Hello,

We build 2.5 m guillotine shears for steel service centres. Plates still go in by hand, so we want a CNC front feeding table: floor-standing, pushing a steel plate into the shear one cut length at a time. We would build 30 a year.

The rated load is a plate of 6000 x 2000 x 6 mm, 565 kg, fed at 20 m/min. Thickness runs from 1 to 12 mm and width from 600 to 2000 mm. The table must also bear a full-size 12 mm plate, 11.1 kN. One push should cover at least 5 m, and the plate's rear edge must travel at least 100 mm past the table's front end, to keep the remnant short. Feed lengths should repeat within 0.1 mm. The operator changes over to another plate width between jobs.

The plate's underside lies 780 mm above the floor, level with our shear, on the same concrete. There is room for 7.6 x 2.7 m. Nothing may stand above 1.1 m, or the operator can't see the blade, and plates are also loaded from the side. The complete table may weigh 3.2 t at most. Our shear's cabinet has room for a drive and supplies 400 V three-phase; shop air is 0.6 MPa. Expect two shifts and mill scale. Emergency stops follow ISO 13850 and must be in reach on both long sides; the button on our pendant serves the near one.

We aim at a works cost of EUR 30,000. We are an ordinary machine builder: welding, machining, gear cutting, sheet metal, painting and assembly in house, with foundries, forges, moulders, hardeners and the usual component dealers nearby. Tube comes in 6 m lengths, and our largest milling table is 3 m long.

Regards

---

## What the plate asks of the machine

Sliding 565 kg at a friction of 0.3 takes 565 x 9.81 x 0.3 = 1.66 kN. Accelerating plate and carriage, about 900 kg, at 0.5 m/s² adds 0.45 kN. The feed needs 2.1 kN at 333 mm/s.

The 12 mm plate loads the table with 1.85 kN per metre. The other cases are a carriage that runs into its end stops with the servo pushing, and an emergency stop at full speed.

## Getting a pusher past its own table

The plate needs support across its width, but something must connect the pushing beam to its drive. I weighed these routes:

| Choice | Taken | Alternative | Why it loses |
|---|---|---|---|
| Beam support | one carriage under the table, with a riser through a middle gap | beam on guides along both sides | guides stand in the way of side loading; two racks and servos must stay in step |
| Drive | rack and pinion | ball screw | a 63 screw with a 57 root, 6 m long, whirls near 15.1 x 57 / 6000² x 10⁷ = 240 rpm; even a 40 lead needs 500 |
| | | toothed belt | 40 mm² of steel cord stretches 2100 x 5800 / (210,000 x 40) = 1.5 mm |
| Guide seats | cast in steel-filled epoxy | milling the bed | the bed is 6530 long and our table 3 m; subcontract milling works against the cost aim |

## Two girders with the drive between them

The bed has two 350 square tubes, 740 between centres. The 390 space between them takes rack, pinion and guard, so the rack's underside lies 21 below the girders' tops and the carriage stays low. The wall is 6. At 12, the girders would weigh about 800 kg more and put the table over 3.2 t.

Four pairs of floor brackets stand 1950 apart. Carriage and clamps weigh about 340 kg; at mid-span they bend the girders by less than 0.01 mm.

## Slats on arms that stop short

Ten slats, 120 wide at 230 pitch on each side of the middle gap, carry the plate. Cross members can't run through the riser's lane, so arms reach inward from pairs of legs, and only the rear bearer runs across. The arm caps leave 224 for the 150 riser.

The price is tipping. One arm's share of the 12 mm plate is 1.85 x 1.6 / 2 = 1.48 kN. If it all lay on the innermost slat, 560 inside the inner leg, the outer foot would be pulled up with 1.48 x 560 / 270 = 3.1 kN. The end leg pairs are tied to the bed; the six outer feet between them are anchored and rated for 5 kN.

## Jaws that must dip below the plate

The plate lies directly on the slats, so a lower jaw has to reach 32 below it. The clamp bodies are 50 wide there and run in 110 gaps. To change gaps, they would hit the slats. I therefore cut a 185 lane across the six inner slats. With the carriage parked there, a loosened clamp hangs by a hook and slides along its T-slot. Setting by hand saves four driven axes.

Each 80 bore cylinder gives π/4 x (80² - 20²) x 0.6 = 2.8 kN, and the lever passes it on 1:1. Four jaws, gripping on both faces at 0.3, hold 6.8 kN. The gap runs from 1 to 23 mm. A screw behind each lower insert sets the four plate stops in line.

## The feed axis, link by link

- **Motor and reducer:** 18.5 N m x 10 x 0.94 / 0.030 m = 5.8 kN. At 20 m/min the pinion turns at 106 rpm and the motor at 1060, below its rated 1500.
- **Peak:** the reducer's 414 N m gives 13.8 kN, or 14.7 kN along the tooth's line of action.
- **Pinion bearing:** the mesh hangs 78 below the reducer's flange. A needle bearing 105 below the flange takes about 14.7 x 78 / 105 = 10.9 kN; it is rated 27 kN static.
- **Guides:** size 35 rails 940 apart, blocks 520 apart. If all jaws slip, 6.8 kN acts 261 above the mesh and loads each block with 6.8 x 261 / 520 / 2 = 1.7 kN. A narrow plate, held by two jaws 630 off centre, pushes it sideways with up to 3.4 x 630 / 520 / 2 = 2.1 kN. Each block is rated 49.5 kN.
- **Beam:** 150 square with an 8 wall. A working share of 0.42 kN at an outer jaw bends it by less than 0.02 mm.
- **Stopping:** carriage and plate hold 50 J and the rotor about 30 J. Rated thrust absorbs 80 J in 14 mm; the limit switches trip 25 before the buffers. A full 12 mm plate makes it about 110 J and 19 mm, which leaves 6 mm, or 18 ms, for switch and drive to react. Their delay has to be worked out; if it is longer, the switch dogs must move inward. Each end stop is sized for 17 kN, which bends it to 17,000 x 77 / 5475 = 239 MPa, under the 345 of S355. Whether an impact stays below 17 kN has to be worked out from the buffers' force curve.

Reducer and servo stand upright in the middle gap, 20 clear of the slats on each side, and end below the cover. The axis is level, so it has no holding brake.

## Materials and processes at 30 a year

Thirty a year doesn't pay for moulds, patterns or dies. Stock tube and cut plate do most of the work.

| Pieces | Material | Process and what it asks |
|---|---|---|
| Girders, arms, legs, beam, riser | S235 tube | sawn, welded; members over 6 m are butted |
| Carriage plate with riser | S235 | plasma-cut, welded, then ground where blocks and beam seat |
| Slats | S235 tube | sawn, drilled; key holes above their screws |
| Wear strips | phenolic laminate | sawn, ends bevelled |
| Brackets, ducts | S235 sheet | laser-cut, bent |
| Cover | DC01 sheet | laser-cut, six folds |
| Clamp bodies | S355 | cut, welded, back face milled afterwards |
| Levers | 42CrMo4 | plasma-cut, ground, milled |
| Jaw inserts | tool steel O1 | milled, hardened |
| Tracks, hooks, squaring pins | C45 | milled or turned |
| Pinion, its cap, pivot pins | 16MnCr5 | turned, case-hardened, ground; pinion hobbed |
| End stops | S355 | plasma-cut, drilled |

Bought: rails, racks, servo, reducer, cylinders, valves, chain, oil pump, feet and switches.

## Lines to a moving carriage

Motor power, encoder, signals, earth and air run through one chain of 75 bend radius, which is 7.9 diameters of the 9.5 motor cable. They cross the carriage under a duct. The earth lead ends on the carriage plate; the other four climb inside the riser. Loops on the beam pay out hose when a clamp moves. Cover strips over the rails' screws, with seals and scrapers on the blocks, keep scale out.

## Building and servicing it

1. Weld, straighten and anchor the bed; cast the rail seats, then the rack's seat from the rails.
2. Set the carriage on its blocks. Lower in reducer and pinion, then set the backlash with the screw in the jack block.
3. Lower the table frame over the bed, shim it and anchor the six feet.
4. Fit motor, slats, beam, tracks, clamps and cover.

With the cover, its two rests and the motor off, reducer and pinion lift out together after four screws.

## Check against the brief

- **Rated plate at 20 m/min:** met; 2.1 kN needed, 5.8 kN available, 6.8 kN held by the jaws.
- **Thickness 1 to 12:** met by the gap of 1 to 23, and a full 12 mm plate needs 11.1 x 0.3 + 1.47 x 0.5 = 4.1 kN of the 5.8; grip on 1 mm plate to be tested.
- **Width 600 to 2000:** met; two clamps in neighbouring gaps hold the narrowest.
- **Changeover between jobs:** the clamps slide without being lifted; time to be tested.
- **11.1 kN plate:** strength met, since 1.48 kN x 560 mm puts about 44 MPa on an arm, whose S235 yields at 235; the arm tips' sag, estimated at 1.1 mm, to be tested.
- **Push of 5 m:** met, 5.76 m between limit switches.
- **100 mm past the front end:** met, 155 at the limit switch.
- **Loading from the side:** missed with a 6 m plate, which reaches about 0.4 m past the table's front end, into the shear, even with the carriage fully back. Before release, bed and table must grow at the rear by 0.55 m, which includes 0.05 m for the open jaws' overlap and 0.1 m for overlong plates and play; the room leaves 7600 - 6892 = 708 mm up to the shear. Three things have to be worked out for it. The rack's six lengths would end 0.3 m short of the pinion's rearmost place, and seven, 7125 long, don't fit the 7080 bed. The chain's upper run would shrink to less than one link. The rear bearer moves back too, which leaves a bay of 2.15 m or asks for more legs.
- **Repeat within 0.1 mm:** to be tested. The reducer's 3 arcmin is 0.026 mm at the pinion, and every approach is forward.
- **Plate height and supplies:** met, 780; 400 V and 0.6 MPa.
- **Room:** met without the fence and missed with it, 6892 x 2398 x 982 over screw heads and stop buttons; 7142 long with the jaws fully forward, 250 of it in the shear. The longer rear makes the 6892 into 7442, within the 7600; the height is under the 1100 allowed.
- **Mass:** estimated at about 2.8 t, plus 0.55 m x 290 kg/m = 0.16 t for the longer rear, with the fence and any extra legs on top; to be weighed against the 3.2 t.
- **Two shifts in mill scale:** to be tested.
- **Emergency stops:** two buttons serve the far side and the pendant the near one; function to be tested, and the stop circuit's performance level to be worked out to ISO 13849-1; ISO 13850 asks for at least PL c.
- **EUR 30,000:** not costed; bought parts, material and hours must be added up before release. Stock tube, cast seats, one servo and hand-set clamps serve it.

Weak spots I accept: clamps change gaps at one carriage position only. The screws of strips, chain rollers and squaring pins have less than one diameter of thread in tube walls, so their torque is limited to 3, 18 and 28 N m, half of what would strip them.

Plates are loaded and clamps set in the carriage's path, so before release the table must get a fence of light beams on posts under 1.1 m, which stops the feed and vents the jaws when crossed, and is reset from outside. It can be reached over, so it takes floor beyond the 7.6 x 2.7 m, still to be agreed with the buyer, and the far side's stop buttons must move out to it. The beams' heights and their distance from the carriage's path have to be worked out from the stopping time and the reach over them. The model doesn't have these changes yet: it still shows the bed and table without the longer rear, no fence, and the far side's stop buttons in their old place.

design.py (build123d, millimetres) builds the pieces and their assembly, and ends with product, the parts list, where each made piece names the folder of its shop programs. Its other words: bodies: what moves as one, the first standing still; joins: how the copies of a body hold; joints: a tree, each at 0 in the pose drawn; loose: taken away before the rest moves; stops: copies that meet at the end of a range; loops: pins that close a linkage; couples: gears, screws, belts and cables; cables: drawn only; order: each copy with the way it comes from, and how far; show: about six seconds of the product at work; stands: false if it is held, hung or bolted down; mounted: what a wall, door or bench holds; along: threaded on before the wire is fixed; prop: only held or worked on; slings: cloth or cord fast to two bodies; carries: the load of its use; yearly: how many are made in a year; spec: the ratings, loads, sizes and flows of such a product; drives: what moves each axis; tools: tool points with their payload; unit: two parts of one bought reducer or screw. Part 1 of 5:

FILE: design.py
"""CNC front feeding table for a guillotine plate shear.

x runs along the table: 0 is its rear face and the shear stands toward -x. y = 0 is the centre line.
"""

import math
from typing import NamedTuple

from build123d import *


UP, DOWN, FORE, AFT, NEAR, FAR = (0, 0, 1), (0, 0, -1), (-1, 0, 0), (1, 0, 0), (0, -1, 0), (0, 1, 0)
SIDES = (-1, 1)
ON_BASE, UNDER_TOP = (Align.CENTER, Align.CENTER, Align.MIN), (Align.CENTER, Align.CENTER, Align.MAX)
PITCH = {4: 0.7, 5: 0.8, 6: 1, 8: 1.25, 10: 1.5, 12: 1.75, 16: 2, 20: 2.5, 24: 3}  # ISO coarse threads
CLEAR = {4: 4.5, 5: 5.5, 6: 6.6, 8: 9, 10: 11, 12: 13.5, 16: 17.5, 20: 22}  # ISO 273 clearance holes
STOCK = 6000  # longest tube; longer members are butt-welded and dressed
GRIND = 0.5  # taken off each seating face
LEAD_IN = 0.5
M6_OVER, PRESS, SLIP = 0.015, -0.02, 0.03  # a dowel's m6, and the reamed holes that grip it or let it slide

# ---------------------------------------------------------------- Bed
BED_LENGTH = 6530
GIRDER, GIRDER_Y, GIRDER_BOTTOM = 350, 370, 175
GIRDER_WALL = 6
GIRDER_Z, GIRDER_TOP = GIRDER_BOTTOM + GIRDER / 2, GIRDER_BOTTOM + GIRDER
GIRDER_OUT, GIRDER_IN = GIRDER_Y + GIRDER / 2, GIRDER_Y - GIRDER / 2
CAP_W, CAP_H, CAP_T, CAP_BOTTOM = 360, 380, 20, 170
GIRDER_JOINT = -CAP_T - STOCK
STUB = BED_LENGTH - 2 * CAP_T - STOCK
END_TIE, END_TIE_WALL, TIE_TOP, END_TIE_IN = 60, 4, 475, 5  # set in from the girders' ends by a weld's leg
END_TIE_X = (-CAP_T - END_TIE_IN - END_TIE / 2, CAP_T + END_TIE_IN + END_TIE / 2 - BED_LENGTH)
DIAPHRAGM_T, DIAPHRAGM_H, DIAPHRAGM_HOLE = 10, 280, 150
DIAPHRAGM_X = [-855 - 800 * k for k in range(7)]

BRACKET_X = [-330 - 1950 * k for k in range(4)]
CROSS_T, CROSS_APART, CROSS_Y, CROSS_TOE, CROSS_TOP, CROSS_HORN = 12, 180, 680, 122, 210, 590
BASE_L, BASE_W, BASE_T, BASE_Y, BASE_Z = 250, 195, 15, 600, 45
JACK_Y, JACK_APART, JACK_LENGTH, ANCHOR_LENGTH = 620, 70, 90, 130
ANCHOR_DEEP = 170  # the anchors are bonded into the floor, and drawn and weighed only above it
FLOOR_PAD_L, FLOOR_PAD_W, FLOOR_PAD_T = 190, 150, 20

# Guides: size 35 profile rail with flanged blocks
RAIL_Y, RAIL_W, RAIL_H, RAIL_WAIST, RAIL_PITCH, RAIL_SINK = 470, 34, 29, 25, 80, 12
BLOCK_H, BLOCK_GAP, BLOCK_W, BLOCK_BODY, BLOCK_FLANGE = 48, 7.5, 100, 68, 18
BLOCK_L, BLOCK_STEEL, BLOCK_BX, BLOCK_BY = 118, 80, 62, 82
RAIL_STRIP_W, RAIL_STRIP_T = 22, 0.5  # lies flush over the rail's screws, so that the seals wipe an unbroken face
# No machine takes the welded bed. It is straightened to 3 mm and stress-relieved, and its seats are then cast in steel-filled epoxy:
# the rails' under a levelled master bar, true to 0.03, and the rack's against a gauge that rides on the rails
BEDDING_T, RAIL_BEDDING_W = 4, 50
PAD_W, PAD_T, PAD_SCREWS, PAD_COUNT = 60, 20, 27, 3
BAR_GAP = 1  # between bars laid end to end
PAD_PITCH = PAD_SCREWS * RAIL_PITCH
RAIL_LENGTH, RAIL_Z = PAD_COUNT * PAD_PITCH, GIRDER_TOP + PAD_T + BEDDING_T

STOP_W, STOP_H, STOP_T, STOP_BOTTOM = 50, 135, 30, 492
STOP_NEWTONS = 17000  # on each stop, when the loaded carriage runs into the buffers with the servo still pushing
STOP_THREAD, STOP_SCREW_Z, BUFFER_Z = 12, (508, 532), 609
BUFFER_D, BUFFER_L, BUFFER_THREAD, BUFFER_STUD = 50, 30, 10, 20

# ---------------------------------------------------------------- Table
WIDTH, FRAME_LENGTH, FRAME_TOP, TUBE = 2300, 6600, 730, 60
FRAME_Z, FRAME_BOTTOM = FRAME_TOP - TUBE / 2, FRAME_TOP - TUBE
BAY = 1600
STATION_X = [-TUBE / 2 - BAY * k for k in range(5)]
LEG_Y = (730, 1000)
THIN_WALL, ARM_WALL, END_T = 3, 6, 3
SPINE_W, SPINE_WALL = 120, 4
SIDE_RAIL_W, ARM_TIP = 40, 115
ARM_END, SIDE_RAIL_Y = WIDTH / 2 - SIDE_RAIL_W, (WIDTH - SIDE_RAIL_W) / 2
SIDE_RAIL_NOSE = FRAME_LENGTH - 2 * END_T - STOCK
FOOT_PLATE, FOOT_PLATE_T, LEG_BOTTOM = 76, 15, 73
FOOT_D, FOOT_H, FOOT_STUD, FOOT_BALL = 80, 35, 80, 21
FOOT_LUG_W, FOOT_LUG_T, FOOT_LUG_REACH, FOOT_ANCHOR_L = 36, 6, 70, 30  # the outer feet of the three untied leg pairs are bolted down by two lugs
LEG_TIE_W, LEG_TIE_H, LEG_TIE_Z, LEG_TIE_END = 40, 80, 295, 990
LEG_TIE_X = (STATION_X[0] - (TUBE + LEG_TIE_W) / 2, STATION_X[-1] + (TUBE + LEG_TIE_W) / 2)
TIE_FLANGE_W, TIE_FLANGE_H, TIE_FLANGE_T, TIE_SCREWS_APART = 60, 180, 8, 140
TIE_PAD_T, TIE_SHIM_T = 12, 2  # the shim is chosen to take up what the two weldments stray
TIE_FACE = GIRDER_OUT + TIE_PAD_T + TIE_SHIM_T
TIE_SLIDE, POST_SHIM_T = 5, 2  # slots in the flanges and shims under the posts level the table's ends to the jaws
POST_W, POST_T, POST_Y, POST_X = 130, 8, 330, -32
POST_FOOT, POST_BEND, POST_SCREW_X, POST_SCREWS_APART = 78, 10, -90, 80

SLAT_LENGTH, SLAT_W, SLAT_H, SLAT_PITCH, SLAT_ROWS = 6850, 120, 40, 230, 5
SLAT_WALL, PLUG_HEAD, PLUG_DEEP, KEY_HOLE = 2.5, 5, 12, 15
SLAT_Y = [(WIDTH - SLAT_W) / 2 - SLAT_PITCH * k for k in reversed(range(SLAT_ROWS))]
GAP_Y = [y + SLAT_PITCH / 2 for y in SLAT_Y[:-1]]
SLAT_JOINT, SLAT_NOSE = -PLUG_HEAD - STOCK, SLAT_LENGTH - 2 * PLUG_HEAD - STOCK
STRIP_T, STRIP_LENGTH, STRIP_GAP = 10, 2280, 5  # phenolic wear strips, which grow with heat little more than the slats
STRIP_X = [-STRIP_LENGTH - (STRIP_LENGTH + STRIP_GAP) * k for k in range(3)]
STRIP_SCREWS, STRIP_SCREW_END = 4, 60
STRIP_BEVEL, STRIP_BEVEL_L = 2, 12  # lifts the plate's leading edge over a joint
STRIP_HEAD_DOWN = 1.5  # screw heads lie below the sliding face
# A lane crosses the six inner slats. With the jaws standing in it, the clamps slide from gap to gap, far from the shear
LANE_W, LANE_ROWS, LANE_REAR = 185, 3, STRIP_X[0]
LANE_FRONT = LANE_REAR - LANE_W
SLAT_TAIL, INNER_SLAT, SHORT_STRIP = -LANE_REAR - 2 * PLUG_HEAD, SLAT_LENGTH + LANE_FRONT - 2 * PLUG_HEAD, LANE_FRONT - STRIP_X[1]
TABLE_TOP = FRAME_TOP + SLAT_H + STRIP_T
SQUARING_D, SQUARING_H, SQUARING_THROW, SQUARING_CHAMFER = 50, 62, 3, 2  # eccentric side stops

# ---------------------------------------------------------------- Carriage and drive
BEAM_X, BEAM, BEAM_LENGTH, BEAM_BOTTOM, BEAM_CAP_T = -1840, 150, 1960, 797, 6
BEAM_WALL, CABLE_HOLE, BEAM_KEY_HOLE, GROMMET_HOLE, GROMMET_LIP = 8, 50, 25, 60, 2
BEAM_Z, BEAM_TOP, BEAM_FRONT, BEAM_REAR = BEAM_BOTTOM + BEAM / 2, BEAM_BOTTOM + BEAM, BEAM_X - BEAM / 2, BEAM_X + BEAM / 2
BEAM_HOLE_Y, RISER_HOLE_Z = 150, 660
BLOCK_X = (-1700, -1180)
CARRIAGE_PLATE, CARRIAGE_Y, CARRIAGE_WING, CARRIAGE_OVER = 25, 540, 400, 70
CARRIAGE_NOSE_X, CARRIAGE_NOSE_Y, CARRIAGE_BAY_X, CARRIAGE_BAY_Y, CARRIAGE_WINDOW = -1935, 110, -1380, 250, 150
CARRIAGE_T, CARRIAGE_Z = CARRIAGE_PLATE - GRIND, RAIL_Z + BLOCK_H
CARRIAGE_TOP = CARRIAGE_Z + CARRIAGE_T
RISER_FLANGE_L, RISER_FLANGE_W, RISER_FLANGE_PLATE, BEAM_SCREWS_APART, DOWEL_D, DOWEL_Y = 170, 190, 20, 90, 10, 52
RISER_FLANGE_T = RISER_FLANGE_PLATE - GRIND
RISER_H = BEAM_BOTTOM - RISER_FLANGE_T - CARRIAGE_TOP
CARRIAGE_FRONT, CARRIAGE_REAR = BLOCK_X[0] - CARRIAGE_OVER, BLOCK_X[1] + CARRIAGE_OVER
FEED_RANGE = (BUFFER_L - BED_LENGTH - CARRIAGE_FRONT, -BUFFER_L - CARRIAGE_REAR)  # from buffer to buffer

DRIVE_X = -1660  # axis of motor, reducer and pinion
MODULE, TEETH, PRESSURE_ANGLE, BACKLASH, RATIO = 3, 20, 20, 0.15, 10
PITCH_R, TOOTH_PITCH = MODULE * TEETH / 2, MODULE * math.pi
RACK, RACK_TEETH, RACK_COUNT, RACK_SCREWS, RACK_HOLE_IN, RACK_SINK = 29, 108, 6, 8, 10, 9
RACK_LENGTH, RACK_BACK = RACK_TEETH * TOOTH_PITCH, PITCH_R - MODULE + RACK
RACK_START = DRIVE_X - 507 * TOOTH_PITCH
RACK_SCREW_X = [RACK_LENGTH * (k + 0.5) / RACK_SCREWS for k in range(RACK_SCREWS)]
SEAT_W, SEAT_T, SHOULDER_T, SHOULDER_H, SHOULDER_LENGTH = 25, 25, 25, 55, 3240
RACK_Z, SHOULDER_Y = TIE_TOP + SEAT_T + BEDDING_T, RACK_BACK + BEDDING_T
# Planetary reducer, frame 100: pilot 90, four holes for M8 on a 120 circle, shaft 32 with a DIN 6885 key
PILOT_D, PILOT_L, REDUCER_CIRCLE, REDUCER_FLANGE, REDUCER_FLANGE_T, REDUCER_D, REDUCER_L = 90, 28, 120, 106, 16, 104, 175
SHAFT_D, SHAFT_L, SHAFT_COLLAR_D, SHAFT_COLLAR = 32, 58, 40, 30
KEY_W, KEY_H, KEY_L, KEY_IN_SHAFT, KEY_IN_HUB = 10, 8, 50, 5, 3.3
# Servo, 180 flange: pilot 114.3, four 13.5 holes on a 200 circle, shaft 35
MOTOR, MOTOR_FLANGE_T, MOTOR_PILOT, MOTOR_CIRCLE, MOTOR_SHAFT, MOTOR_SHAFT_L = 180, 18, 114.3, 200, 35, 79
MOTOR_L, ENCODER_D, ENCODER_L, ADAPTER_T, POWER_SOCKET_Z, SOCKET_Y, PLUG_THREAD, PLUG_Y = 135, 110, 32, 25, 96, 107, 12, 150
MOTOR_Z = CARRIAGE_Z + REDUCER_L
PINION_L, PINION_FACE, HUB_D, PINION_CAP_D, PINION_CAP_T = 62, 32, 48, 44, 4
PINION_Z = CARRIAGE_Z - SHAFT_COLLAR - PINION_L
# Drawn cup needle bearing HK3016 under the pinion: it takes 11 of the 14.7 kN of peak tooth force off the reducer's bearings
NEEDLE_BORE, NEEDLE_OD, NEEDLE_L, NEEDLE_D, NEEDLES, NEEDLE_WALL = 30, 37, 16, 2.5, 31, 1
JOURNAL_L, JOURNAL_PLAY, SPIGOT_L, SPIGOT_PLAY, CAP_SINK_D, CAP_SINK = 17, 0.01, 3.5, 0.02, 20, 13
DRIVE_L, DRIVE_W, DRIVE_PLATE, DRIVE_SCREWS, DRIVE_HOLE = 160, 260, 20, (120, 224), 16  # the wide holes let the backlash be set
DRIVE_T = DRIVE_PLATE - GRIND
GUARD_D, GUARD_BORE, GUARD_FLANGE_D, GUARD_FLANGE_T, GUARD_REGISTER, GUARD_SCREWS = 100, 80, 146, 15, 10, 124
GUARD_Z, GUARD_FLOOR_Z = CARRIAGE_Z - DRIVE_T, PINION_Z - PINION_CAP_T - 1
GUARD_SUMP_D, GUARD_SUMP, GUARD_BOTTOM, GUARD_DRAIN = 32, 1, 3, 8  # the needle bearing stands on the sump's rim
GUARD_DEEP = GUARD_Z - GUARD_FLOOR_Z
GUARD_H = GUARD_DEEP + NEEDLE_L + GUARD_SUMP + GUARD_BOTTOM
GUARD_TO_TEETH, GUARD_OVER_RACK = 2, 5
JACK_BLOCK_L, JACK_BLOCK, JACK_BLOCK_Y, JACK_BLOCK_SCREWS = 70, 20, -145, 46

SENSOR_X, SENSOR_Y, SENSOR_L, SENSOR_GAP = -1450, (240, 290, 340), 70, 2  # rear limit, home, front limit
DOG, DOG_L, DOG_SCREWS, OVERTRAVEL, HOME = 35, 80, 50, 25, 200  # the limits trip this far before the buffers
DOG_X = [SENSOR_X + x for x in (FEED_RANGE[1] - OVERTRAVEL + DOG_L / 2, FEED_RANGE[1] - HOME, FEED_RANGE[0] + OVERTRAVEL - DOG_L / 2)]
OILER_AT, OILER_L, OILER_SCREWS, OIL_HOLE, OIL_HOLE_OFF, RACK_OIL_X = (-1500, 0), 100, 86, 8, 90, -1560

COVER_FRONT, COVER_END_REAR, COVER_REAR, COVER_Y, COVER_FLAT_Y, COVER_H = -1960, -1750, -1550, 1000, 250, 160
COVER_T, COVER_BEND, COVER_LIP, COVER_RELIEF, COVER_SEAM = 2, 2, 15, 1, 0.2  # the maker welds and dresses the corner seams, which stay open here
STANDOFF_L, STANDOFF_X, STANDOFF_END, STANDOFF_MIDDLE = 30, (-1890, -1805), 940, 200  # two rows
STANDOFF_AT = [(x, k * STANDOFF_END) for x in STANDOFF_X for k in SIDES] + [(STANDOFF_X[0], 0)] + [(STANDOFF_X[1], k * STANDOFF_MIDDLE) for k in SIDES]
COVER_TOP = BEAM_TOP + STANDOFF_L + COVER_T
REST_X, REST_Y, REST_W, REST_T, REST_SCREWS, REST_SCREW_Z = -1630, 115, 40, 4, 20, 920  # two brackets carry the bulge
PUMP_ALONG, PUMP_Z, PUMP_SCREWS, PUMP_SCREW_UP = 175, 890, 84, 24

# ---------------------------------------------------------------- Clamps; their own x and y are measured from the jaw's pivot
CLAMP_Y = (-GAP_Y[2], -GAP_Y[0], GAP_Y[0], GAP_Y[2])
TRACK_LENGTH, TRACK_H, TRACK_T, TRACK_Z, TRACK_Y = 660, 80, 40, 890, GAP_Y[1]  # three lengths, which meet over the innermost slats
MIDDLE_TRACK = 2 * TRACK_Y - TRACK_LENGTH
SLOT_W, SLOT_NECK, SLOT_HEAD_W, SLOT_DEEP = 18, 18, 30, 30  # T-slot 18 to DIN 650
SLOT_BAR_L, SLOT_BAR_W, SLOT_BAR_FOOT, SLOT_BAR_NECK, SLOT_BAR_PLAY = 154, 28, 10, 10, 0.2  # the section of a DIN 508 nut
TRACK_SCREW_X, MIDDLE_SCREW_X, TRACK_SCREW_Y, TRACK_SINK_D, TRACK_SINK, TRACK_STOP_X = (-250, 0, 250), (-120, 120), 28, 14, 9, 317
GROOVE_BACK, GROOVE_W, GROOVE_DEEP, TICK_DEEP = 16, 6, 5, 0.4  # the hooks' groove, and the ticks that a clamp is set between
TRACK_FACE = BEAM_FRONT - BEDDING_T - TRACK_T  # the tracks are bedded in epoxy, against a straightedge set square to the rails
PIVOT_X, PIVOT_Z, PLATE_STOP_X, NOSE_X, JAW_TIP_X = -2195, 812, -2300, -2350, -2370
PIVOT_D, PIVOT_PLAY, BUSH_D, BUSH_L, BUSH_PLAY, PIVOT_L = 20, 0.04, 23, 25, 0.02, 60
CIRCLIP_GROOVE, CIRCLIP_SLOT, CIRCLIP_T, CIRCLIP_PLAY = 19, 1.3, 1.2, 0.5  # DIN 471
CHEEK_T, CHEEK_GAP, CHEEK_TOP, CHEEK_BOTTOM, CHEEK_KEY_HOLE = 10, 30, 46, -20, 14
BACK_W, BACK_PLATE, BACK_SCREWS = 160, 20, 124
HOOK_W, HOOK_T, HOOK_SCREWS, TONGUE_H, TONGUE_PLAY = 60, 12, 36, 4, (0.15, 0.5)  # carries a loosened clamp; play before and behind its tongue
HOOK_SHIM_T = 2  # chosen to bring the lower jaw level with the slats
BACK_T, BACK_BOTTOM, BACK_TOP = BACK_PLATE - GRIND, PIVOT_Z + CHEEK_BOTTOM, TRACK_Z + TRACK_H / 2 - HOOK_SHIM_T
BACK_H, BACK_X = BACK_TOP - BACK_BOTTOM, TRACK_FACE - BACK_T
JAW_L, JAW_H, JAW_STEP = 134, 42, 20
INSERT_W, INSERT_T, INSERT_LIP, INSERT_LIP_H, UPPER_L, UPPER_T = 28, 12, 10, 14, 46, 16
INSERT_L, INSERT_SCREW_X, INSERT_HEAD_D, INSERT_GRIP = PLATE_STOP_X - JAW_TIP_X, (11, 37), 11, 13.5  # screwed from outside the jaws
RAMP_H, RAMP_L = 6, 24  # the lower insert's nose starts this far below the slats, and lifts a low edge into the jaws
LIP_SLIDE, LIP_GAP, LIP_SCREW_L, LIP_SCREW_UP, LIP_THREAD_L = 1.5, 2, 70, 8, 20  # a screw behind each lower insert sets the four lips in one line
SERRATION_PITCH, SERRATION_DEEP, SERRATIONS, RELIEF_W, RELIEF_DEEP, RELIEF_R = 3, 1.1, 12, 5, 1.5, 1
BITE_TEETH, BITE_PITCH, BITE_H = 4, 4, 1.9  # the upper insert's short row of sharp teeth, which alone meets plate of 1 to 12
SETTING_FEED = (LANE_FRONT + LANE_REAR - JAW_TIP_X - (PLATE_STOP_X + INSERT_LIP + LIP_SCREW_L)) / 2  # the jaws stand in the middle of the lane
JAW_BOTTOM = TABLE_TOP - INSERT_T - JAW_STEP
LEVER_W, LEVER_HALF, TAIL_X, TAIL_Y, TAIL_R, TAIL_T, TAIL_ROOT, TAIL_SLIDE = 29.5, 22, 130, 6, 13, 14, 105, 2
LEVER_CORNER, TAIL_FILLET, TAIL_PLAY = 10, 9, 0.08
CLEVIS, CLEVIS_TOP, CLEVIS_BOTTOM, CLEVIS_SLOT, CLEVIS_THROAT, ROD_PIN, ROD_NUT = 28, 28, 14, 15, 16, 12, 6
SEAT_PLATE_L, SEAT_PLATE_W, SEAT_PLATE_T, SEAT_WINDOW = 140, 100, 12, 44
# Compact cylinder 80 x 25 to ISO 21287
CYLINDER, CYLINDER_L, CYLINDER_SCREWS, CYLINDER_PORT, CYLINDER_STROKE, ROD_D, ROD_SHOULDER = 95.5, 79, 72, 8.2, 25, 20, 10
CYLINDER_X, CYLINDER_Z, ROD_PIN_Z = PIVOT_X + TAIL_X, PIVOT_Z + CHEEK_TOP + SEAT_PLATE_T, PIVOT_Z + TAIL_Y
ROD_END = ROD_PIN_Z + CLEVIS_TOP + ROD_NUT
ROD_OUT = CYLINDER_Z - ROD_SHOULDER - ROD_END
JAW_RANGE = (-5, CYLINDER_STROKE - ROD_OUT)
G8, G4 = (9.73, 0.907), (13.16, 1.337)  # G1/8 and G1/4: major diameter and pitch
ELBOW_AXIS, ELBOW_REACH, SUPPLY_AXIS, BRANCH_H, BRANCH_APART = 14, 21, 18, 36, 14
VALVE_X, VALVE_Y, VALVE_Z = -1675, GAP_Y[1], 824.5
VALVE_L, VALVE_H, VALVE_T, VALVE_SCREWS, VALVE_SCREW_DOWN, VALVE_OUTLET, VALVE_EXHAUST, COIL_END = 67, 35, 22, 22, 13, 11.25, 19.5, 84
VALVE_BRACKET_W, VALVE_BRACKET_T, VALVE_BRACKET_Z, VALVE_BRACKET_SCREWS, VALVE_BRACKET_SCREW_Z = 70, 4, 799, 44, 870
HUB_Y, HUB_L, HUB_H, HUB_T, HUB_SCREWS, HUB_PORT, HUB_PLUG = 295, 170, 60, 25, 156, 23, 22
TEE_AT, TEE_AXIS, TEE_REACH = (BEAM_X + 17, -6), 14, 24

SHEET_LENGTH, SHEET_WIDTH, SHEET_T, BACK_OFF = 3300, 1500, 6, 1000
SHEET_EDGE = -GAP_Y[-1] + SQUARING_D / 2

# ---------------------------------------------------------------- Cable chain and supply
CHAIN_W, CHAIN_H, CHAIN_R, CHAIN_Y, CHAIN_BEND_X, LINK = 66, 40, 75, -593, -770, 47
CHAIN_LOWER, CHAIN_BENT, CHAIN_UPPER, CHAIN_SIDE, CHAIN_BAR, CHAIN_END_T, CHAIN_SCREWS = 91, 5, 18, 7, 5, 8, 34
TRAY_TOP, TRAY_W, TRAY_LEG, TRAY_T, TRAY_LENGTH = 368, 88, 40, 3, 2470
TRAY_X = (-5095, -2620)
TRAY_SCREW_X, TRAY_SCREW_DOWN = [85 + 575 * k for k in range(5)], 26
CHAIN_Z = TRAY_TOP + CHAIN_H / 2
CHAIN_TOP = CHAIN_Z + 2 * CHAIN_R + CHAIN_H / 2
CHAIN_FIXED_X, CHAIN_MOVING_X = CHAIN_BEND_X - (CHAIN_LOWER - 0.5) * LINK, CHAIN_BEND_X - (CHAIN_UPPER - 0.5) * LINK
TOW_W, TOW_T, TOW_SCREWS, TOW_SCREW_Y, TOW_WEB_Y = 60, 4, 36, -512, -550
DUCT_L, DUCT_W, DUCT_H, DUCT_T, DUCT_FLANGE, DUCT_SCREWS = 200, 84, 16, 2, 20, (120, 110)  # hold the lines down on the carriage plate
DUCT_AT = [(BLOCK_X[0], -435, 90), (-1690, 240, 205)]  # middle and heading: from the chain between a block's screws, and from the switches
ROLLER_X = [-3240 - 995 * k for k in range(3)]
ROLLER_D, ROLLER_FLANGE_D, ROLLER_L, ROLLER_FLANGE, ROLLER_CONE = 32, 48, 94, 6, 5
AXLE_D, AXLE_PLAY, AXLE_L, AXLE_HEAD_D, AXLE_HEAD = 18, 0.2, 96, 28, 6
ROLLER_Z = CHAIN_TOP - CHAIN_H - ROLLER_D / 2
BOX_X, BOX_Z, BOX_L, BOX_H, BOX_DEEP, BOX_LID, BOX_WALL, BOX_SCREWS = -5270, 405, 200, 120, 85, 12, 4, (150, 90)
SIGNAL_GLAND_AT = (BOX_L / 2, -3, 65)
EARTH_OFF, EARTH_Z, LUG_T, LUG_L, EARTH_WASHER_T = -48, 250, 1, 18, 0.7  # the bed's earth screw, under the box
BOND_X, BOND_ON_DUCT, DROP_X = -5112, (160, -30), -5130  # the two ends of the carriage's own earth lead; where the servo's cables drop to the floor
FILTER_X, FILTER_Z, FILTER_OFF, FILTER_SCREWS, FILTER_SCREW_UP = -5560, 400, 45, 56, 65
POWER_D, ENCODER_CABLE_D, SIGNAL_D, AIR_D, FEED_HOSE_D, HOSE_D, LEAD_D, SWITCH_LEAD_D, SUPPLY_D = 9.5, 8, 10, 10, 8, 6, 4, 3, 18
BUTTON_X, BUTTON_PLATE, BUTTON_PLATE_T, BUTTON_SCREWS = (-1500, -4500), 90, 6, (40, 54)  # two stop buttons stand out from the far side rail
BUTTON_Z = FRAME_TOP - BUTTON_PLATE / 2


# ================================================================ Shared features
class Holes(NamedTuple):
    """Equal holes that go in one way, through a wall or plate of this depth."""

    kind: str  # plain, tapped, blind (tapped this deep), reamed, sunk or seat (a flat-bottomed counterbore)
    d: float
    depth: float
    way: tuple
    places: list
    mouth: float = 0  # diameter of a countersink
    fine: float = 0  # pitch, where the thread isn't coarse

    @property
    def pitch(self):
        return self.fine or PITCH[self.d]

    @property
    def core(self):
        return round(self.d - self.pitch + 0.01, 1)

    @property
    def core_depth(self):
        return self.depth + 3 * self.pitch


def at(origin, z=UP, x=None):
    return Plane(origin, x_dir=x, z_dir=z).location


def grid(along, across, z=0, centre=(0, 0)):
    return [(centre[0] + i * along / 2, centre[1] + j * across / 2, z) for i in SIDES for j in SIDES]


def square_on(circle, z=0, centre=(0, 0)):
    return grid(circle / math.sqrt(2), circle / math.sqrt(2), z, centre)


def sunk_mouth(thread, down):
    return round(2.24 * thread + 2 * down, 2)  # ISO 10642 head


def within(sets, origin, length):
    """Those of the product's holes that fall on a member along x, in that member's coordinates."""
    cut = [h._replace(places=[tuple(Vector(p) - Vector(origin)) for p in h.places if 0 < p[0] - origin[0] < length]) for h in sets]
    return [h for h in cut if h.places]


def drill(*sets):
    for holes in sets:
        with Locations(*[at(p, -Vector(holes.way)) for p in holes.places]):
            if holes.kind == "blind":
                Hole(holes.d / 2, holes.depth)
                Hole(holes.core / 2, holes.core_depth)
                with Locations((0, 0, -holes.core_depth)):
                    Cone(0, holes.core / 2, 0.3 * holes.core, align=UNDER_TOP, mode=Mode.SUBTRACT)
            elif holes.kind == "seat":
                Hole(holes.d / 2, holes.depth)
            elif holes.mouth:
                CounterSinkHole(holes.d / 2, holes.mouth / 2, holes.depth + 1, 90)
            else:
                Hole(holes.d / 2, holes.depth + 1)


def tube(w, h, wall, length, holes=()):
    """Cold-formed hollow section along x, w wide and h high."""
    with BuildPart() as part:
        with BuildSketch(Plane.YZ):
            RectangleRounded(w, h, 2 * wall)
            RectangleRounded(w - 2 * wall, h - 2 * wall, wall, mode=Mode.SUBTRACT)
        extrude(amount=length)
        drill(*holes)
    return part.part


def bar(w, h, length, holes=()):
    """Flat bar along x, lying on z = 0."""
    with BuildPart() as part:
        Box(length, w, h, align=(Align.MIN, Align.CENTER, Align.MIN))
        drill(*holes)
    return part.part


def plate(length, width, thickness, corner, holes=(), window=0):
    with BuildPart() as part:
        with BuildSketch():
            RectangleRounded(length, width, corner)
            if window:
                Circle(window / 2, mode=Mode.SUBTRACT)
        extrude(amount=thickness)
        drill(*holes)
    return part.part


def folded(middle, thickness, bend, width, holes):
    """Sheet folded along the middle line (y, z), its width along x."""
    with BuildPart() as part:
        with BuildSketch(Plane.YZ):
            with BuildLine():
                FilletPolyline(*middle, radius=bend + thickness / 2)
            trace(line_width=thickness)
        extrude(amount=width / 2, both=True)
        drill(*holes)
    return part.part


def v_grooves(along, top, deep):
    """The sections of 90 degree grooves across a face at z = top."""
    with BuildSketch(Plane.XZ) as grooves:
        with Locations(*[(x, top) for x in along]):
            RegularPolygon(deep, 4)
    return grooves.sketch


def turned(profile):
    """A solid of revolution about z from its half section (radius, z)."""
    with BuildPart() as part:
        with BuildSketch(Plane.XZ):
            with BuildLine():
                Polyline(*profile, close=True)
            make_face()
        revolve(axis=Axis.Z)
    return part.part


# ================================================================ Bed
POST_SCREW_AT = [(POST_SCREW_X, POST_Y + k * POST_SCREWS_APART / 2) for k in SIDES]
TRAY_SCREW_AT = [(start + x, TRAY_TOP - TRAY_SCREW_DOWN) for start in TRAY_X for x in TRAY_SCREW_X]
BOX_SCREW_AT = [(BOX_X + k * BOX_SCREWS[0] / 2, BOX_Z + k * BOX_SCREWS[1] / 2) for k in SIDES]
FILTER_SCREW_AT = [(FILTER_X + k * FILTER_SCREWS / 2, FILTER_Z + FILTER_SCREW_UP) for k in SIDES]
DOG_SCREW_AT = [(x + k * DOG_SCREWS / 2, y) for x, y in zip(DOG_X, SENSOR_Y) for k in SIDES]
EARTH_AT = [(BOX_X + EARTH_OFF, EARTH_Z), (BOND_X, EARTH_Z)]
GIRDER_HOLES = {
    -1: [
        Holes("tapped", 8, GIRDER_WALL, FAR, [(x, -GIRDER_OUT, ROLLER_Z) for x in ROLLER_X]),
        Holes("tapped", 6, GIRDER_WALL, FAR, [(x, -GIRDER_OUT, z) for x, z in [*TRAY_SCREW_AT, *BOX_SCREW_AT, *FILTER_SCREW_AT, *EARTH_AT]]),
        Holes("tapped", 6, GIRDER_WALL, DOWN, [(x, -y, GIRDER_TOP) for x, y in POST_SCREW_AT]),
    ],
    1: [Holes("tapped", 6, GIRDER_WALL, DOWN, [(x, y, GIRDER_TOP) for x, y in DOG_SCREW_AT + POST_SCREW_AT])],
}


def girder_start(side, length):
    return (GIRDER_JOINT if length == STOCK else GIRDER_JOINT - STUB, side * GIRDER_Y, GIRDER_Z)


def girder_holes(side, length):
    return within(GIRDER_HOLES[side], girder_start(side, length), length)


def make_near_girder():
    return tube(GIRDER, GIRDER, GIRDER_WALL, STOCK, girder_holes(-1, STOCK))


def make_far_girder():
    return tube(GIRDER, GIRDER, GIRDER_WALL, STOCK, girder_holes(1, STOCK))


def make_near_girder_stub():
    return tube(GIRDER, GIRDER, GIRDER_WALL, STUB)


def make_far_girder_stub():
    return tube(GIRDER, GIRDER, GIRDER_WALL, STUB, girder_holes(1, STUB))


CAP_Z = CAP_BOTTOM + CAP_H / 2
CAP_HOLES = [Holes("tapped", STOP_THREAD, CAP_T, DOWN, [(RAIL_Y - GIRDER_Y, z - CAP_Z, CAP_T) for z in STOP_SCREW_Z])]


def make_girder_cap():
    return plate(CAP_W, CAP_H, CAP_T, 2, CAP_HOLES)


def vent(wall, height, x):
    return [Holes("plain", 4, wall, UP, [(x, 0, -height / 2)])]  # lets the air out while welding


END_TIE_HOLES = vent(END_TIE_WALL, END_TIE, GIRDER_IN)


def make_end_tie():
    return tube(END_TIE, END_TIE, END_TIE_WALL, 2 * GIRDER_IN, END_TIE_HOLES)


def make_diaphragm():
    return plate(2 * GIRDER_IN, DIAPHRAGM_H, DIAPHRAGM_T, 2, window=DIAPHRAGM_HOLE)


def make_cross_plate():
    """Both girders lie in its cradle; its ends are the gussets of two floor brackets."""
    half = [(CROSS_Y, BASE_Z + BASE_T), (CROSS_Y, CROSS_TOE), (CROSS_HORN, CROSS_TOP), (GIRDER_OUT, CROSS_TOP), (GIRDER_OUT, GIRDER_BOTTOM)]
    with BuildPart() as part:
        with BuildSketch() as outline:
            Polygon(*half, *[(-y, z) for y, z in reversed(half)], align=None)
            fillet(outline.vertices().filter_by_position(Axis.Y, GIRDER_BOTTOM - 1, GIRDER_BOTTOM + 1), CROSS_T / 2)
        extrude(amount=CROSS_T)
    return part.part


BASE_HOLES = [Holes("tapped", 24, BASE_T, DOWN, [(JACK_APART / 2, JACK_Y - BASE_Y, BASE_T)])]


def make_base_plate():
    return plate(BASE_L, BASE_W, BASE_T, 4, [*BASE_HOLES, Holes("plain", CLEAR[20], BASE_T, DOWN, [(-JACK_APART / 2, JACK_Y - BASE_Y, BASE_T)])])


FLOOR_PAD_HOLES = [Holes("plain", CLEAR[20], FLOOR_PAD_T, DOWN, [(-JACK_APART / 2, 0, FLOOR_PAD_T)])]


def make_floor_pad():
    """Grouted to the floor. The jack screw stands on it, and the anchor passes through it into the concrete."""
    return plate(FLOOR_PAD_L, FLOOR_PAD_W, FLOOR_PAD_T, 30, FLOOR_PAD_HOLES)


PAD_HOLES = [Holes("blind", 8, 11, DOWN, [((RAIL_PITCH - BAR_GAP) / 2 + RAIL_PITCH * k, 0, PAD_T) for k in range(PAD_SCREWS)])]


def make_rail_pad():
    return bar(PAD_W, PAD_T, PAD_PITCH - BAR_GAP, PAD_HOLES)


SEAT_LENGTH = round(2 * RACK_LENGTH - BAR_GAP)
SEAT_HOLES = [Holes("blind", 8, 14, DOWN, [(SEAT_LENGTH / 2 + k * x, SEAT_W / 2 - BEDDING_T - RACK_HOLE_IN, SEAT_T) for k in SIDES for x in RACK_SCREW_X])]


def make_rack_seat():
    return bar(SEAT_W, SEAT_T, SEAT_LENGTH, SEAT_HOLES)


def make_rack_shoulder():
    return bar(SHOULDER_T, SHOULDER_H, SHOULDER_LENGTH)


STOP_Z = STOP_BOTTOM + STOP_H / 2
STOP_HOLES = [
    Holes("plain", CLEAR[STOP_THREAD], STOP_T, DOWN, [(0, z - STOP_Z, STOP_T) for z in STOP_SCREW_Z]),
    Holes("tapped", BUFFER_THREAD, STOP_T, DOWN, [(0, BUFFER_Z - STOP_Z, STOP_T)]),
]


def make_end_stop():
    return plate(STOP_W, STOP_H, STOP_T, 3, STOP_HOLES)


DOG_HOLES = [Holes("sunk", CLEAR[6], DOG, DOWN, [((DOG_L + k * DOG_SCREWS) / 2, 0, DOG) for k in SIDES], sunk_mouth(6, 0))]


def make_switch_dog():
    return bar(DOG, DOG, DOG_L, DOG_HOLES)


TRAY_MIDDLE = [(-TRAY_W, -TRAY_T / 2), (-TRAY_T / 2, -TRAY_T / 2), (-TRAY_T / 2, -TRAY_LEG)]
TRAY_HOLES = [
    Holes("plain", CLEAR[6], TRAY_T, FAR, [(x - TRAY_LENGTH / 2, -TRAY_T, -TRAY_SCREW_DOWN) for x in TRAY_SCREW_X]),
    Holes("plain", CLEAR[6], TRAY_T, DOWN, [(CHAIN_FIXED_X - TRAY_X[0] - TRAY_LENGTH / 2, CHAIN_Y + GIRDER_OUT + k * CHAIN_SCREWS / 2, 0) for k in SIDES]),
]


def make_chain_tray():
    return folded(TRAY_MIDDLE, TRAY_T, TRAY_T, TRAY_LENGTH, TRAY_HOLES)


def make_chain_roller():
    """Carries the chain's upper run when the carriage is forward."""
    half = [(AXLE_D / 2, LEAD_IN), (AXLE_D / 2 + LEAD_IN, 0), (ROLLER_FLANGE_D / 2, 0), (ROLLER_FLANGE_D / 2, ROLLER_FLANGE), (ROLLER_D / 2, ROLLER_FLANGE + ROLLER_CONE)]
    return turned(half + [(r, ROLLER_L - z) for r, z in reversed(half)])


def make_roller_axle():
    r, bore, head, end = (AXLE_D - AXLE_PLAY) / 2, CLEAR[8] / 2, AXLE_HEAD_D / 2, AXLE_L + AXLE_HEAD
    return turned([(bore, 0), (r - LEAD_IN, 0), (r, LEAD_IN), (r, AXLE_L), (head, AXLE_L), (head, end - LEAD_IN), (head - LEAD_IN, end), (bore, end)])


# ================================================================ Table
SIDE_RAIL_HOLES = vent(THIN_WALL, TUBE, STOCK / 2)


def make_side_rail():
    return tube(SIDE_RAIL_W, TUBE, THIN_WALL, STOCK, SIDE_RAIL_HOLES)


def make_side_rail_nose():
    return tube(SIDE_RAIL_W, TUBE, THIN_WALL, SIDE_RAIL_NOSE)


def make_side_rail_cap():
    return plate(SIDE_RAIL_W, TUBE, END_T, 2 * THIN_WALL)


ARM_HOLES = [
    Holes("tapped", 6, ARM_WALL, DOWN, [(y - ARM_TIP, 0, TUBE / 2) for y in SLAT_Y]),
    Holes("tapped", 10, ARM_WALL, DOWN, [(GAP_Y[-1] - ARM_TIP, 0, TUBE / 2)]),
]


def make_arm():
    """Reaches inward from a leg pair and stops short of the riser's lane."""
    return tube(TUBE, TUBE, ARM_WALL, ARM_END - ARM_TIP, ARM_HOLES)


def make_arm_cap():
    return plate(TUBE, TUBE, END_T, 2 * ARM_WALL)


BEARER_HOLES = [Holes("tapped", 6, ARM_WALL, DOWN, [(ARM_END + side * y, 0, TUBE / 2) for side in SIDES for y in SLAT_Y])]


def make_rear_bearer():
    return tube(TUBE, TUBE, ARM_WALL, 2 * ARM_END, BEARER_HOLES)


SPINE_HOLES = vent(SPINE_WALL, TUBE, (BAY - TUBE) / 2)


def make_spine():
    """Torsion tube under the third slat. It holds the arms level until the feet are bolted down, and shares a load between them."""
    return tube(SPINE_W, TUBE, SPINE_WALL, BAY - TUBE, SPINE_HOLES)


def make_leg():
    return tube(TUBE, TUBE, THIN_WALL, FRAME_BOTTOM - LEG_BOTTOM)


FOOT_PLATE_HOLES = [Holes("tapped", 16, FOOT_PLATE_T, UP, [(0, 0, 0)])]


def make_foot_plate():
    return plate(FOOT_PLATE, FOOT_PLATE, FOOT_PLATE_T, 3, FOOT_PLATE_HOLES)


LEG_TIE_LENGTH = LEG_TIE_END - TIE_FACE - TIE_FLANGE_T
LEG_TIE_HOLES = vent(THIN_WALL, LEG_TIE_H, LEG_TIE_LENGTH / 4)


def make_leg_tie():
    return tube(LEG_TIE_W, LEG_TIE_H, THIN_WALL, LEG_TIE_LENGTH, LEG_TIE_HOLES)


def make_leg_tie_cap():
    return plate(LEG_TIE_W, LEG_TIE_H, END_T, 2 * THIN_WALL)


def tie_holes(kind, d, thickness):
    return [Holes(kind, d, thickness, DOWN, [(0, k * TIE_SCREWS_APART / 2, thickness) for k in SIDES])]


TIE_PAD_HOLES = tie_holes("tapped", 10, TIE_PAD_T)


def make_tie_pad():
    return plate(TIE_FLANGE_W, TIE_FLANGE_H, TIE_PAD_T, 5, TIE_PAD_HOLES)


def make_tie_shim():
    return plate(TIE_FLANGE_W, TIE_FLANGE_H, TIE_SHIM_T, 5, tie_holes("plain", CLEAR[10], TIE_SHIM_T))


def make_tie_flange():
    with BuildPart() as part:
        with BuildSketch():
            RectangleRounded(TIE_FLANGE_W, TIE_FLANGE_H, 5)
            with GridLocations(1, TIE_SCREWS_APART, 1, 2):
                SlotCenterToCenter(2 * TIE_SLIDE, CLEAR[10], rotation=90, mode=Mode.SUBTRACT)
        extrude(amount=TIE_FLANGE_T)
    return part.part


POST_Z = GIRDER_TOP + POST_SHIM_T
POST_MIDDLE = [(0, FRAME_BOTTOM - POST_Z), (0, POST_T / 2), (POST_FOOT, POST_T / 2)]
POST_HOLES = [Holes("plain", CLEAR[6], POST_T, DOWN, [(k * POST_SCREWS_APART / 2, POST_X - POST_SCREW_X, POST_T) for k in SIDES])]


def make_post():
    return folded(POST_MIDDLE, POST_T, POST_BEND, POST_W, POST_HOLES)


POST_SHIM_W = 2 * (POST_FOOT + POST_SCREW_X - POST_X + POST_BEND)


def make_post_shim():
    return plate(POST_W, POST_SHIM_W, POST_SHIM_T, 3, [Holes("plain", CLEAR[6], POST_SHIM_T, DOWN, [(k * POST_SCREWS_APART / 2, 0, POST_SHIM_T) for k in SIDES])])


BUTTON_SCREW_AT = [(k * BUTTON_SCREWS[0] / 2, k * BUTTON_SCREWS[1] / 2) for k in SIDES]
BUTTON_PLATE_HOLES = [Holes("tapped", 4, BUTTON_PLATE_T, DOWN, [(x, y, BUTTON_PLATE_T) for x, y in BUTTON_SCREW_AT])]


def make_button_plate():
    return plate(BUTTON_PLATE, BUTTON_PLATE, BUTTON_PLATE_T, 3, BUTTON_PLATE_HOLES)


WHOLE_ROW = [(x, STRIP_LENGTH) for x in STRIP_X]  # front end and length of each strip on a slat
LANE_ROW = [WHOLE_ROW[0], (STRIP_X[1], SHORT_STRIP), WHOLE_ROW[2]]


def strip_screws(length):
    return [STRIP_SCREW_END + (length - 2 * STRIP_SCREW_END) * k / (STRIP_SCREWS - 1) for k in range(STRIP_SCREWS)]


def slat_holes(row, start, length):
    return within([
        Holes("plain", KEY_HOLE, SLAT_WALL, DOWN, [(x, 0, SLAT_H / 2) for x in STATION_X]),
        Holes("plain", CLEAR[6], SLAT_WALL, UP, [(x, 0, -SLAT_H / 2) for x in STATION_X]),
        Holes("tapped", 5, SLAT_WALL, DOWN, [(front + x, 0, SLAT_H / 2) for front, span in row for x in strip_screws(span)]),
    ], (start, 0, 0), length)


SLAT_FRONT, SLAT_TAIL_X = PLUG_HEAD - SLAT_LENGTH, LANE_REAR + PLUG_HEAD
SLAT_MAIN_HOLES, SLAT_NOSE_HOLES = slat_holes(WHOLE_ROW, SLAT_JOINT, STOCK), slat_holes(WHOLE_ROW, SLAT_FRONT, SLAT_NOSE)
INNER_SLAT_HOLES, SLAT_TAIL_HOLES = slat_holes(LANE_ROW, SLAT_FRONT, INNER_SLAT), slat_holes(LANE_ROW, SLAT_TAIL_X, SLAT_TAIL)


def make_slat():
    return tube(SLAT_W, SLAT_H, SLAT_WALL, STOCK, SLAT_MAIN_HOLES)


def make_slat_nose():
    return tube(SLAT_W, SLAT_H, SLAT_WALL, SLAT_NOSE, SLAT_NOSE_HOLES)


def make_inner_slat():
    return tube(SLAT_W, SLAT_H, SLAT_WALL, INNER_SLAT, INNER_SLAT_HOLES)


def make_slat_tail():
    return tube(SLAT_W, SLAT_H, SLAT_WALL, SLAT_TAIL, SLAT_TAIL_HOLES)


def strip_holes(length):
    return Holes("sunk", CLEAR[5], STRIP_T, DOWN, [(x, 0, STRIP_T) for x in strip_screws(length)], sunk_mouth(5, STRIP_HEAD_DOWN))


def strip(length):
    with BuildPart() as part:
        with BuildSketch(Plane.XZ):
            Polygon((0, 0), (length, 0), (length, STRIP_T - STRIP_BEVEL), (length - STRIP_BEVEL_L, STRIP_T), (STRIP_BEVEL_L, STRIP_T), (0, STRIP_T - STRIP_BEVEL), align=None)
        extrude(amount=SLAT_W / 2, both=True)
        drill(strip_holes(length))
    return part.part


def make_wear_strip():
    return strip(STRIP_LENGTH)


def make_short_strip():
    return strip(SHORT_STRIP)


SQUARING_HOLES = [Holes("sunk", CLEAR[10], SQUARING_H, DOWN, [(SQUARING_THROW, 0, SQUARING_H)], sunk_mouth(10, 0))]


def make_squaring_pin():
    """Turned about its off-centre screw, it sets the plate's long edge square to the blade."""
    with BuildPart() as part:
        Cylinder(SQUARING_D / 2, SQUARING_H, align=ON_BASE)
        chamfer(part.faces().sort_by(Axis.Z)[-1].edges(), SQUARING_CHAMFER)
        drill(*SQUARING_HOLES)
    return part.part


# ================================================================ Carriage and drive
BLOCK_SCREW_AT = [p for x in BLOCK_X for side in SIDES for p in grid(BLOCK_BX, BLOCK_BY, 0, (x, side * RAIL_Y))]
DRIVE_SCREW_AT = grid(*DRIVE_SCREWS, 0, (DRIVE_X, 0))
JACK_BLOCK_SCREW_AT = [(DRIVE_X + k * JACK_BLOCK_SCREWS / 2, JACK_BLOCK_Y) for k in SIDES]
TOW_SCREW_AT = [(CHAIN_MOVING_X + k * TOW_SCREWS / 2, TOW_SCREW_Y) for k in SIDES]
OILER_SCREW_AT = [(OILER_AT[0], OILER_AT[1] + k * OILER_SCREWS / 2) for k in SIDES]
OIL_HOLE_AT = [(x + way * OIL_HOLE_OFF, side * RAIL_Y) for x, way in zip(BLOCK_X, (1, -1)) for side in SIDES]
DUCTS = [Pos(x, y, CARRIAGE_TOP) * Rot(0, 0, heading) for x, y, heading in DUCT_AT]
DUCT_SCREW_AT = [tuple((duct * Pos(p)).position) for duct in DUCTS for p in grid(*DUCT_SCREWS)]
BOND = DUCTS[0] * Pos(BOND_ON_DUCT) * Rot(0, 0, 90)


def on_carriage(places):
    return [(p[0] - DRIVE_X, p[1], CARRIAGE_T) for p in places]


SENSOR_HOLES = Holes("tapped", 12, CARRIAGE_T, DOWN, on_carriage([(SENSOR_X, y) for y in SENSOR_Y]), fine=1)
CARRIAGE_HOLES = [
    Holes("plain", CLEAR[10], CARRIAGE_T, DOWN, on_carriage(BLOCK_SCREW_AT)),
    Holes("plain", DRIVE_HOLE, CARRIAGE_T, DOWN, on_carriage(DRIVE_SCREW_AT)),
    Holes("plain", CLEAR[8], CARRIAGE_T, DOWN, on_carriage(JACK_BLOCK_SCREW_AT)),
    Holes("plain", OIL_HOLE, CARRIAGE_T, DOWN, on_carriage([*OIL_HOLE_AT, (RACK_OIL_X, PITCH_R)])),
    SENSOR_HOLES,
    Holes("blind", 6, 14, DOWN, on_carriage([*TOW_SCREW_AT, *OILER_SCREW_AT, *DUCT_SCREW_AT, tuple(BOND.position)])),
]


def make_carriage_plate():
    """Runs under the table's arms. The ends of its two wings meet the buffers."""
    front, rear = CARRIAGE_FRONT, CARRIAGE_REAR
    half = [(CARRIAGE_BAY_X, CARRIAGE_BAY_Y), (rear - 2 * CARRIAGE_OVER, CARRIAGE_WING), (rear, CARRIAGE_WING), (rear, CARRIAGE_Y),
            (front, CARRIAGE_Y), (front, CARRIAGE_WING), (CARRIAGE_NOSE_X, CARRIAGE_NOSE_Y)]
    with BuildPart() as part:
        with BuildSketch() as outline:
            Polygon(*[(x - DRIVE_X, y) for x, y in half], *[(x - DRIVE_X, -y) for x, y in reversed(half)], align=None)
            fillet(outline.vertices(), 15)
            Circle(CARRIAGE_WINDOW / 2, mode=Mode.SUBTRACT)
        extrude(amount=CARRIAGE_T)
        drill(*CARRIAGE_HOLES)
    return part.part

RISER_HOLES = [Holes("plain", GROMMET_HOLE, BEAM_WALL, (0, -side, 0), [(RISER_HOLE_Z - CARRIAGE_TOP, side * BEAM / 2, 0)]) for side in SIDES]


def make_riser():
    """Stands up through the table's middle gap; the cables climb inside it."""
    return tube(BEAM, BEAM, BEAM_WALL, RISER_H, RISER_HOLES)


RISER_FLANGE_HOLES = [
    Holes("tapped", 16, RISER_FLANGE_T, DOWN, grid(BEAM_SCREWS_APART, BEAM_SCREWS_APART, RISER_FLANGE_T)),
    Holes("reamed", DOWEL_D + PRESS, RISER_FLANGE_T, DOWN, [(0, k * DOWEL_Y, RISER_FLANGE_T) for k in SIDES], DOWEL_D + 2 * LEAD_IN),
]


def make_riser_flange():
    return plate(RISER_FLANGE_L, RISER_FLANGE_W, RISER_FLANGE_T, 8, RISER_FLANGE_HOLES, CABLE_HOLE)


DRIVE_HOLES = [
    Holes("plain", CLEAR[8], DRIVE_T, DOWN, square_on(REDUCER_CIRCLE, DRIVE_T)),
    Holes("tapped", 12, DRIVE_T, DOWN, grid(*DRIVE_SCREWS, DRIVE_T)),
    Holes("tapped", 6, DRIVE_T, DOWN, [(k * GUARD_SCREWS / 2, 0, DRIVE_T) for k in SIDES]),
]


def make_drive_plate():
    """Centres the reducer by its pilot and slides toward the rack under the carriage plate."""
    with BuildPart() as part:
        with BuildSketch():
            RectangleRounded(DRIVE_L, DRIVE_W, 8)
        extrude(amount=DRIVE_T)
        with Locations((0, 0, DRIVE_T)):
            CounterSinkHole(PILOT_D / 2, PILOT_D / 2 + 2 * LEAD_IN, counter_sink_angle=90)
        drill(*DRIVE_HOLES)
    return part.part


JACK_BLOCK_HOLES = [
    Holes("tapped", 8, JACK_BLOCK, DOWN, [((JACK_BLOCK_L + k * JACK_BLOCK_SCREWS) / 2, 0, JACK_BLOCK) for k in SIDES]),
    Holes("tapped", 8, JACK_BLOCK, FAR, [(JACK_BLOCK_L / 2, -JACK_BLOCK / 2, JACK_BLOCK / 2)]),
]


def make_jack_block():
    return bar(JACK_BLOCK, JACK_BLOCK, JACK_BLOCK_L, JACK_BLOCK_HOLES)


def polar(radius, angle):
    return (radius * math.cos(angle), radius * math.sin(angle))


def half_tooth(radius):
    """Half the angle that one of the pinion's involute teeth spans at this radius."""
    pressure = math.radians(PRESSURE_ANGLE)
    roll = math.acos(min(PITCH_R * math.cos(pressure) / radius, 1))
    return (TOOTH_PITCH / 2 - BACKLASH) / (2 * PITCH_R) + math.tan(pressure) - pressure - math.tan(roll) + roll


def make_pinion():
    """The radii that hob and broach leave in the roots and in the keyway are left out"""
    root, base, tip = PITCH_R - 1.25 * MODULE, PITCH_R * math.cos(math.radians(PRESSURE_ANGLE)), PITCH_R + MODULE
    flank = [base + (tip - base) * f for f in (0, 0.1, 0.3, 0.6, 1)]
    step, foot = 2 * math.pi / TEETH, half_tooth(base)
    with BuildPart() as part:
        with BuildSketch():
            with BuildLine():
                for middle in (step * k for k in range(TEETH)):
                    for way in SIDES:
                        Line(polar(root, middle + way * foot), polar(base, middle + way * foot))
                        Spline(*[polar(r, middle + way * half_tooth(r)) for r in flank])
                    ThreePointArc(*[polar(tip, middle + way * half_tooth(tip)) for way in (-1, 0, 1)])
                    ThreePointArc(polar(root, middle + foot), polar(root, middle + step / 2), polar(root, middle + step - foot))
            make_face()
        extrude(amount=PINION_FACE)
        Cylinder(HUB_D / 2, PINION_L, align=ON_BASE)
        with Locations((0, 0, PINION_L)):
            CounterSinkHole(SHAFT_D / 2, SHAFT_D / 2 + LEAD_IN, counter_sink_angle=90)
        Box(SHAFT_D / 2 + KEY_IN_HUB, KEY_W, PINION_L, align=(Align.MIN, Align.CENTER, Align.MIN), mode=Mode.SUBTRACT)
    return part.part


JOURNAL_D, JOURNAL_END, SPIGOT_D = NEEDLE_BORE - JOURNAL_PLAY, PINION_CAP_T + JOURNAL_L, SHAFT_D - SPIGOT_PLAY


def make_pinion_cap():
    """Centred in the pinion's bore, it clamps the pinion on its shaft and is the journal of the needle bearing."""
    bore, spigot, rim, journal, sink = CLEAR[12] / 2, SPIGOT_D / 2, PINION_CAP_D / 2, JOURNAL_D / 2, CAP_SINK_D / 2
    return turned([(bore, -SPIGOT_L), (spigot - LEAD_IN, -SPIGOT_L), (spigot, LEAD_IN - SPIGOT_L), (spigot, 0), (rim, 0), (rim, PINION_CAP_T), (journal, PINION_CAP_T),
                   (journal, JOURNAL_END - 1), (journal - 1, JOURNAL_END), (sink, JOURNAL_END), (sink, JOURNAL_END - CAP_SINK), (bore, JOURNAL_END - CAP_SINK)])


GUARD_SCREW_AT, NEEDLE_SEAT = [(DRIVE_X + k * GUARD_SCREWS / 2, 0) for k in SIDES], NEEDLE_OD + PRESS  # the seat is ground to N6
GUARD_WINDOW_Y, GUARD_WINDOW_Z = PITCH_R - MODULE - GUARD_TO_TEETH, RACK_Z + RACK + GUARD_OVER_RACK - GUARD_Z
GUARD_HOLES = [
    Holes("tapped", 8, GUARD_FLANGE_T, DOWN, square_on(REDUCER_CIRCLE)),
    Holes("plain", CLEAR[6], GUARD_FLANGE_T, DOWN, [(k * GUARD_SCREWS / 2, 0, 0) for k in SIDES]),
]


def make_pinion_guard():
    """A steel bell on the reducer's pilot: it holds the needle bearing and keeps fingers out of the mesh. Reducer and pinion lift out of it upward."""
    with BuildPart() as part:
        Cylinder(GUARD_FLANGE_D / 2, GUARD_FLANGE_T, align=UNDER_TOP)
        Cylinder(GUARD_D / 2, GUARD_H, align=UNDER_TOP)
        CounterSinkHole(PILOT_D / 2, PILOT_D / 2 + LEAD_IN, GUARD_REGISTER, 90)
        Hole(GUARD_BORE / 2, GUARD_DEEP)
        with Locations((0, 0, -GUARD_DEEP)):
            CounterSinkHole(NEEDLE_SEAT / 2, NEEDLE_SEAT / 2 + LEAD_IN, NEEDLE_L, 90)
            Hole(GUARD_SUMP_D / 2, NEEDLE_L + GUARD_SUMP)
            Hole(GUARD_DRAIN / 2)
        with Locations((0, GUARD_WINDOW_Y, GUARD_WINDOW_Z)):
            Box(GUARD_D, GUARD_D, GUARD_H, align=(Align.CENTER, Align.MIN, Align.MAX), mode=Mode.SUBTRACT)
        drill(*GUARD_HOLES)
    return part.part


TRACK_SCREW_AT = [(y, TRACK_Z + k * TRACK_SCREW_Y) for y in [*MIDDLE_SCREW_X, *[side * TRACK_Y + x for side in SIDES for x in TRACK_SCREW_X]] for k in SIDES]
REST_SCREW_AT = [(side * REST_Y + k * REST_SCREWS / 2, REST_SCREW_Z) for side in SIDES for k in SIDES]
VALVE_BRACKET_SCREW_AT = [(side * VALVE_Y + k * VALVE_BRACKET_SCREWS / 2, VALVE_BRACKET_SCREW_Z) for side in SIDES for k in SIDES]
HUB_SCREW_AT = [(HUB_Y + k * HUB_SCREWS / 2, BEAM_Z) for k in SIDES]
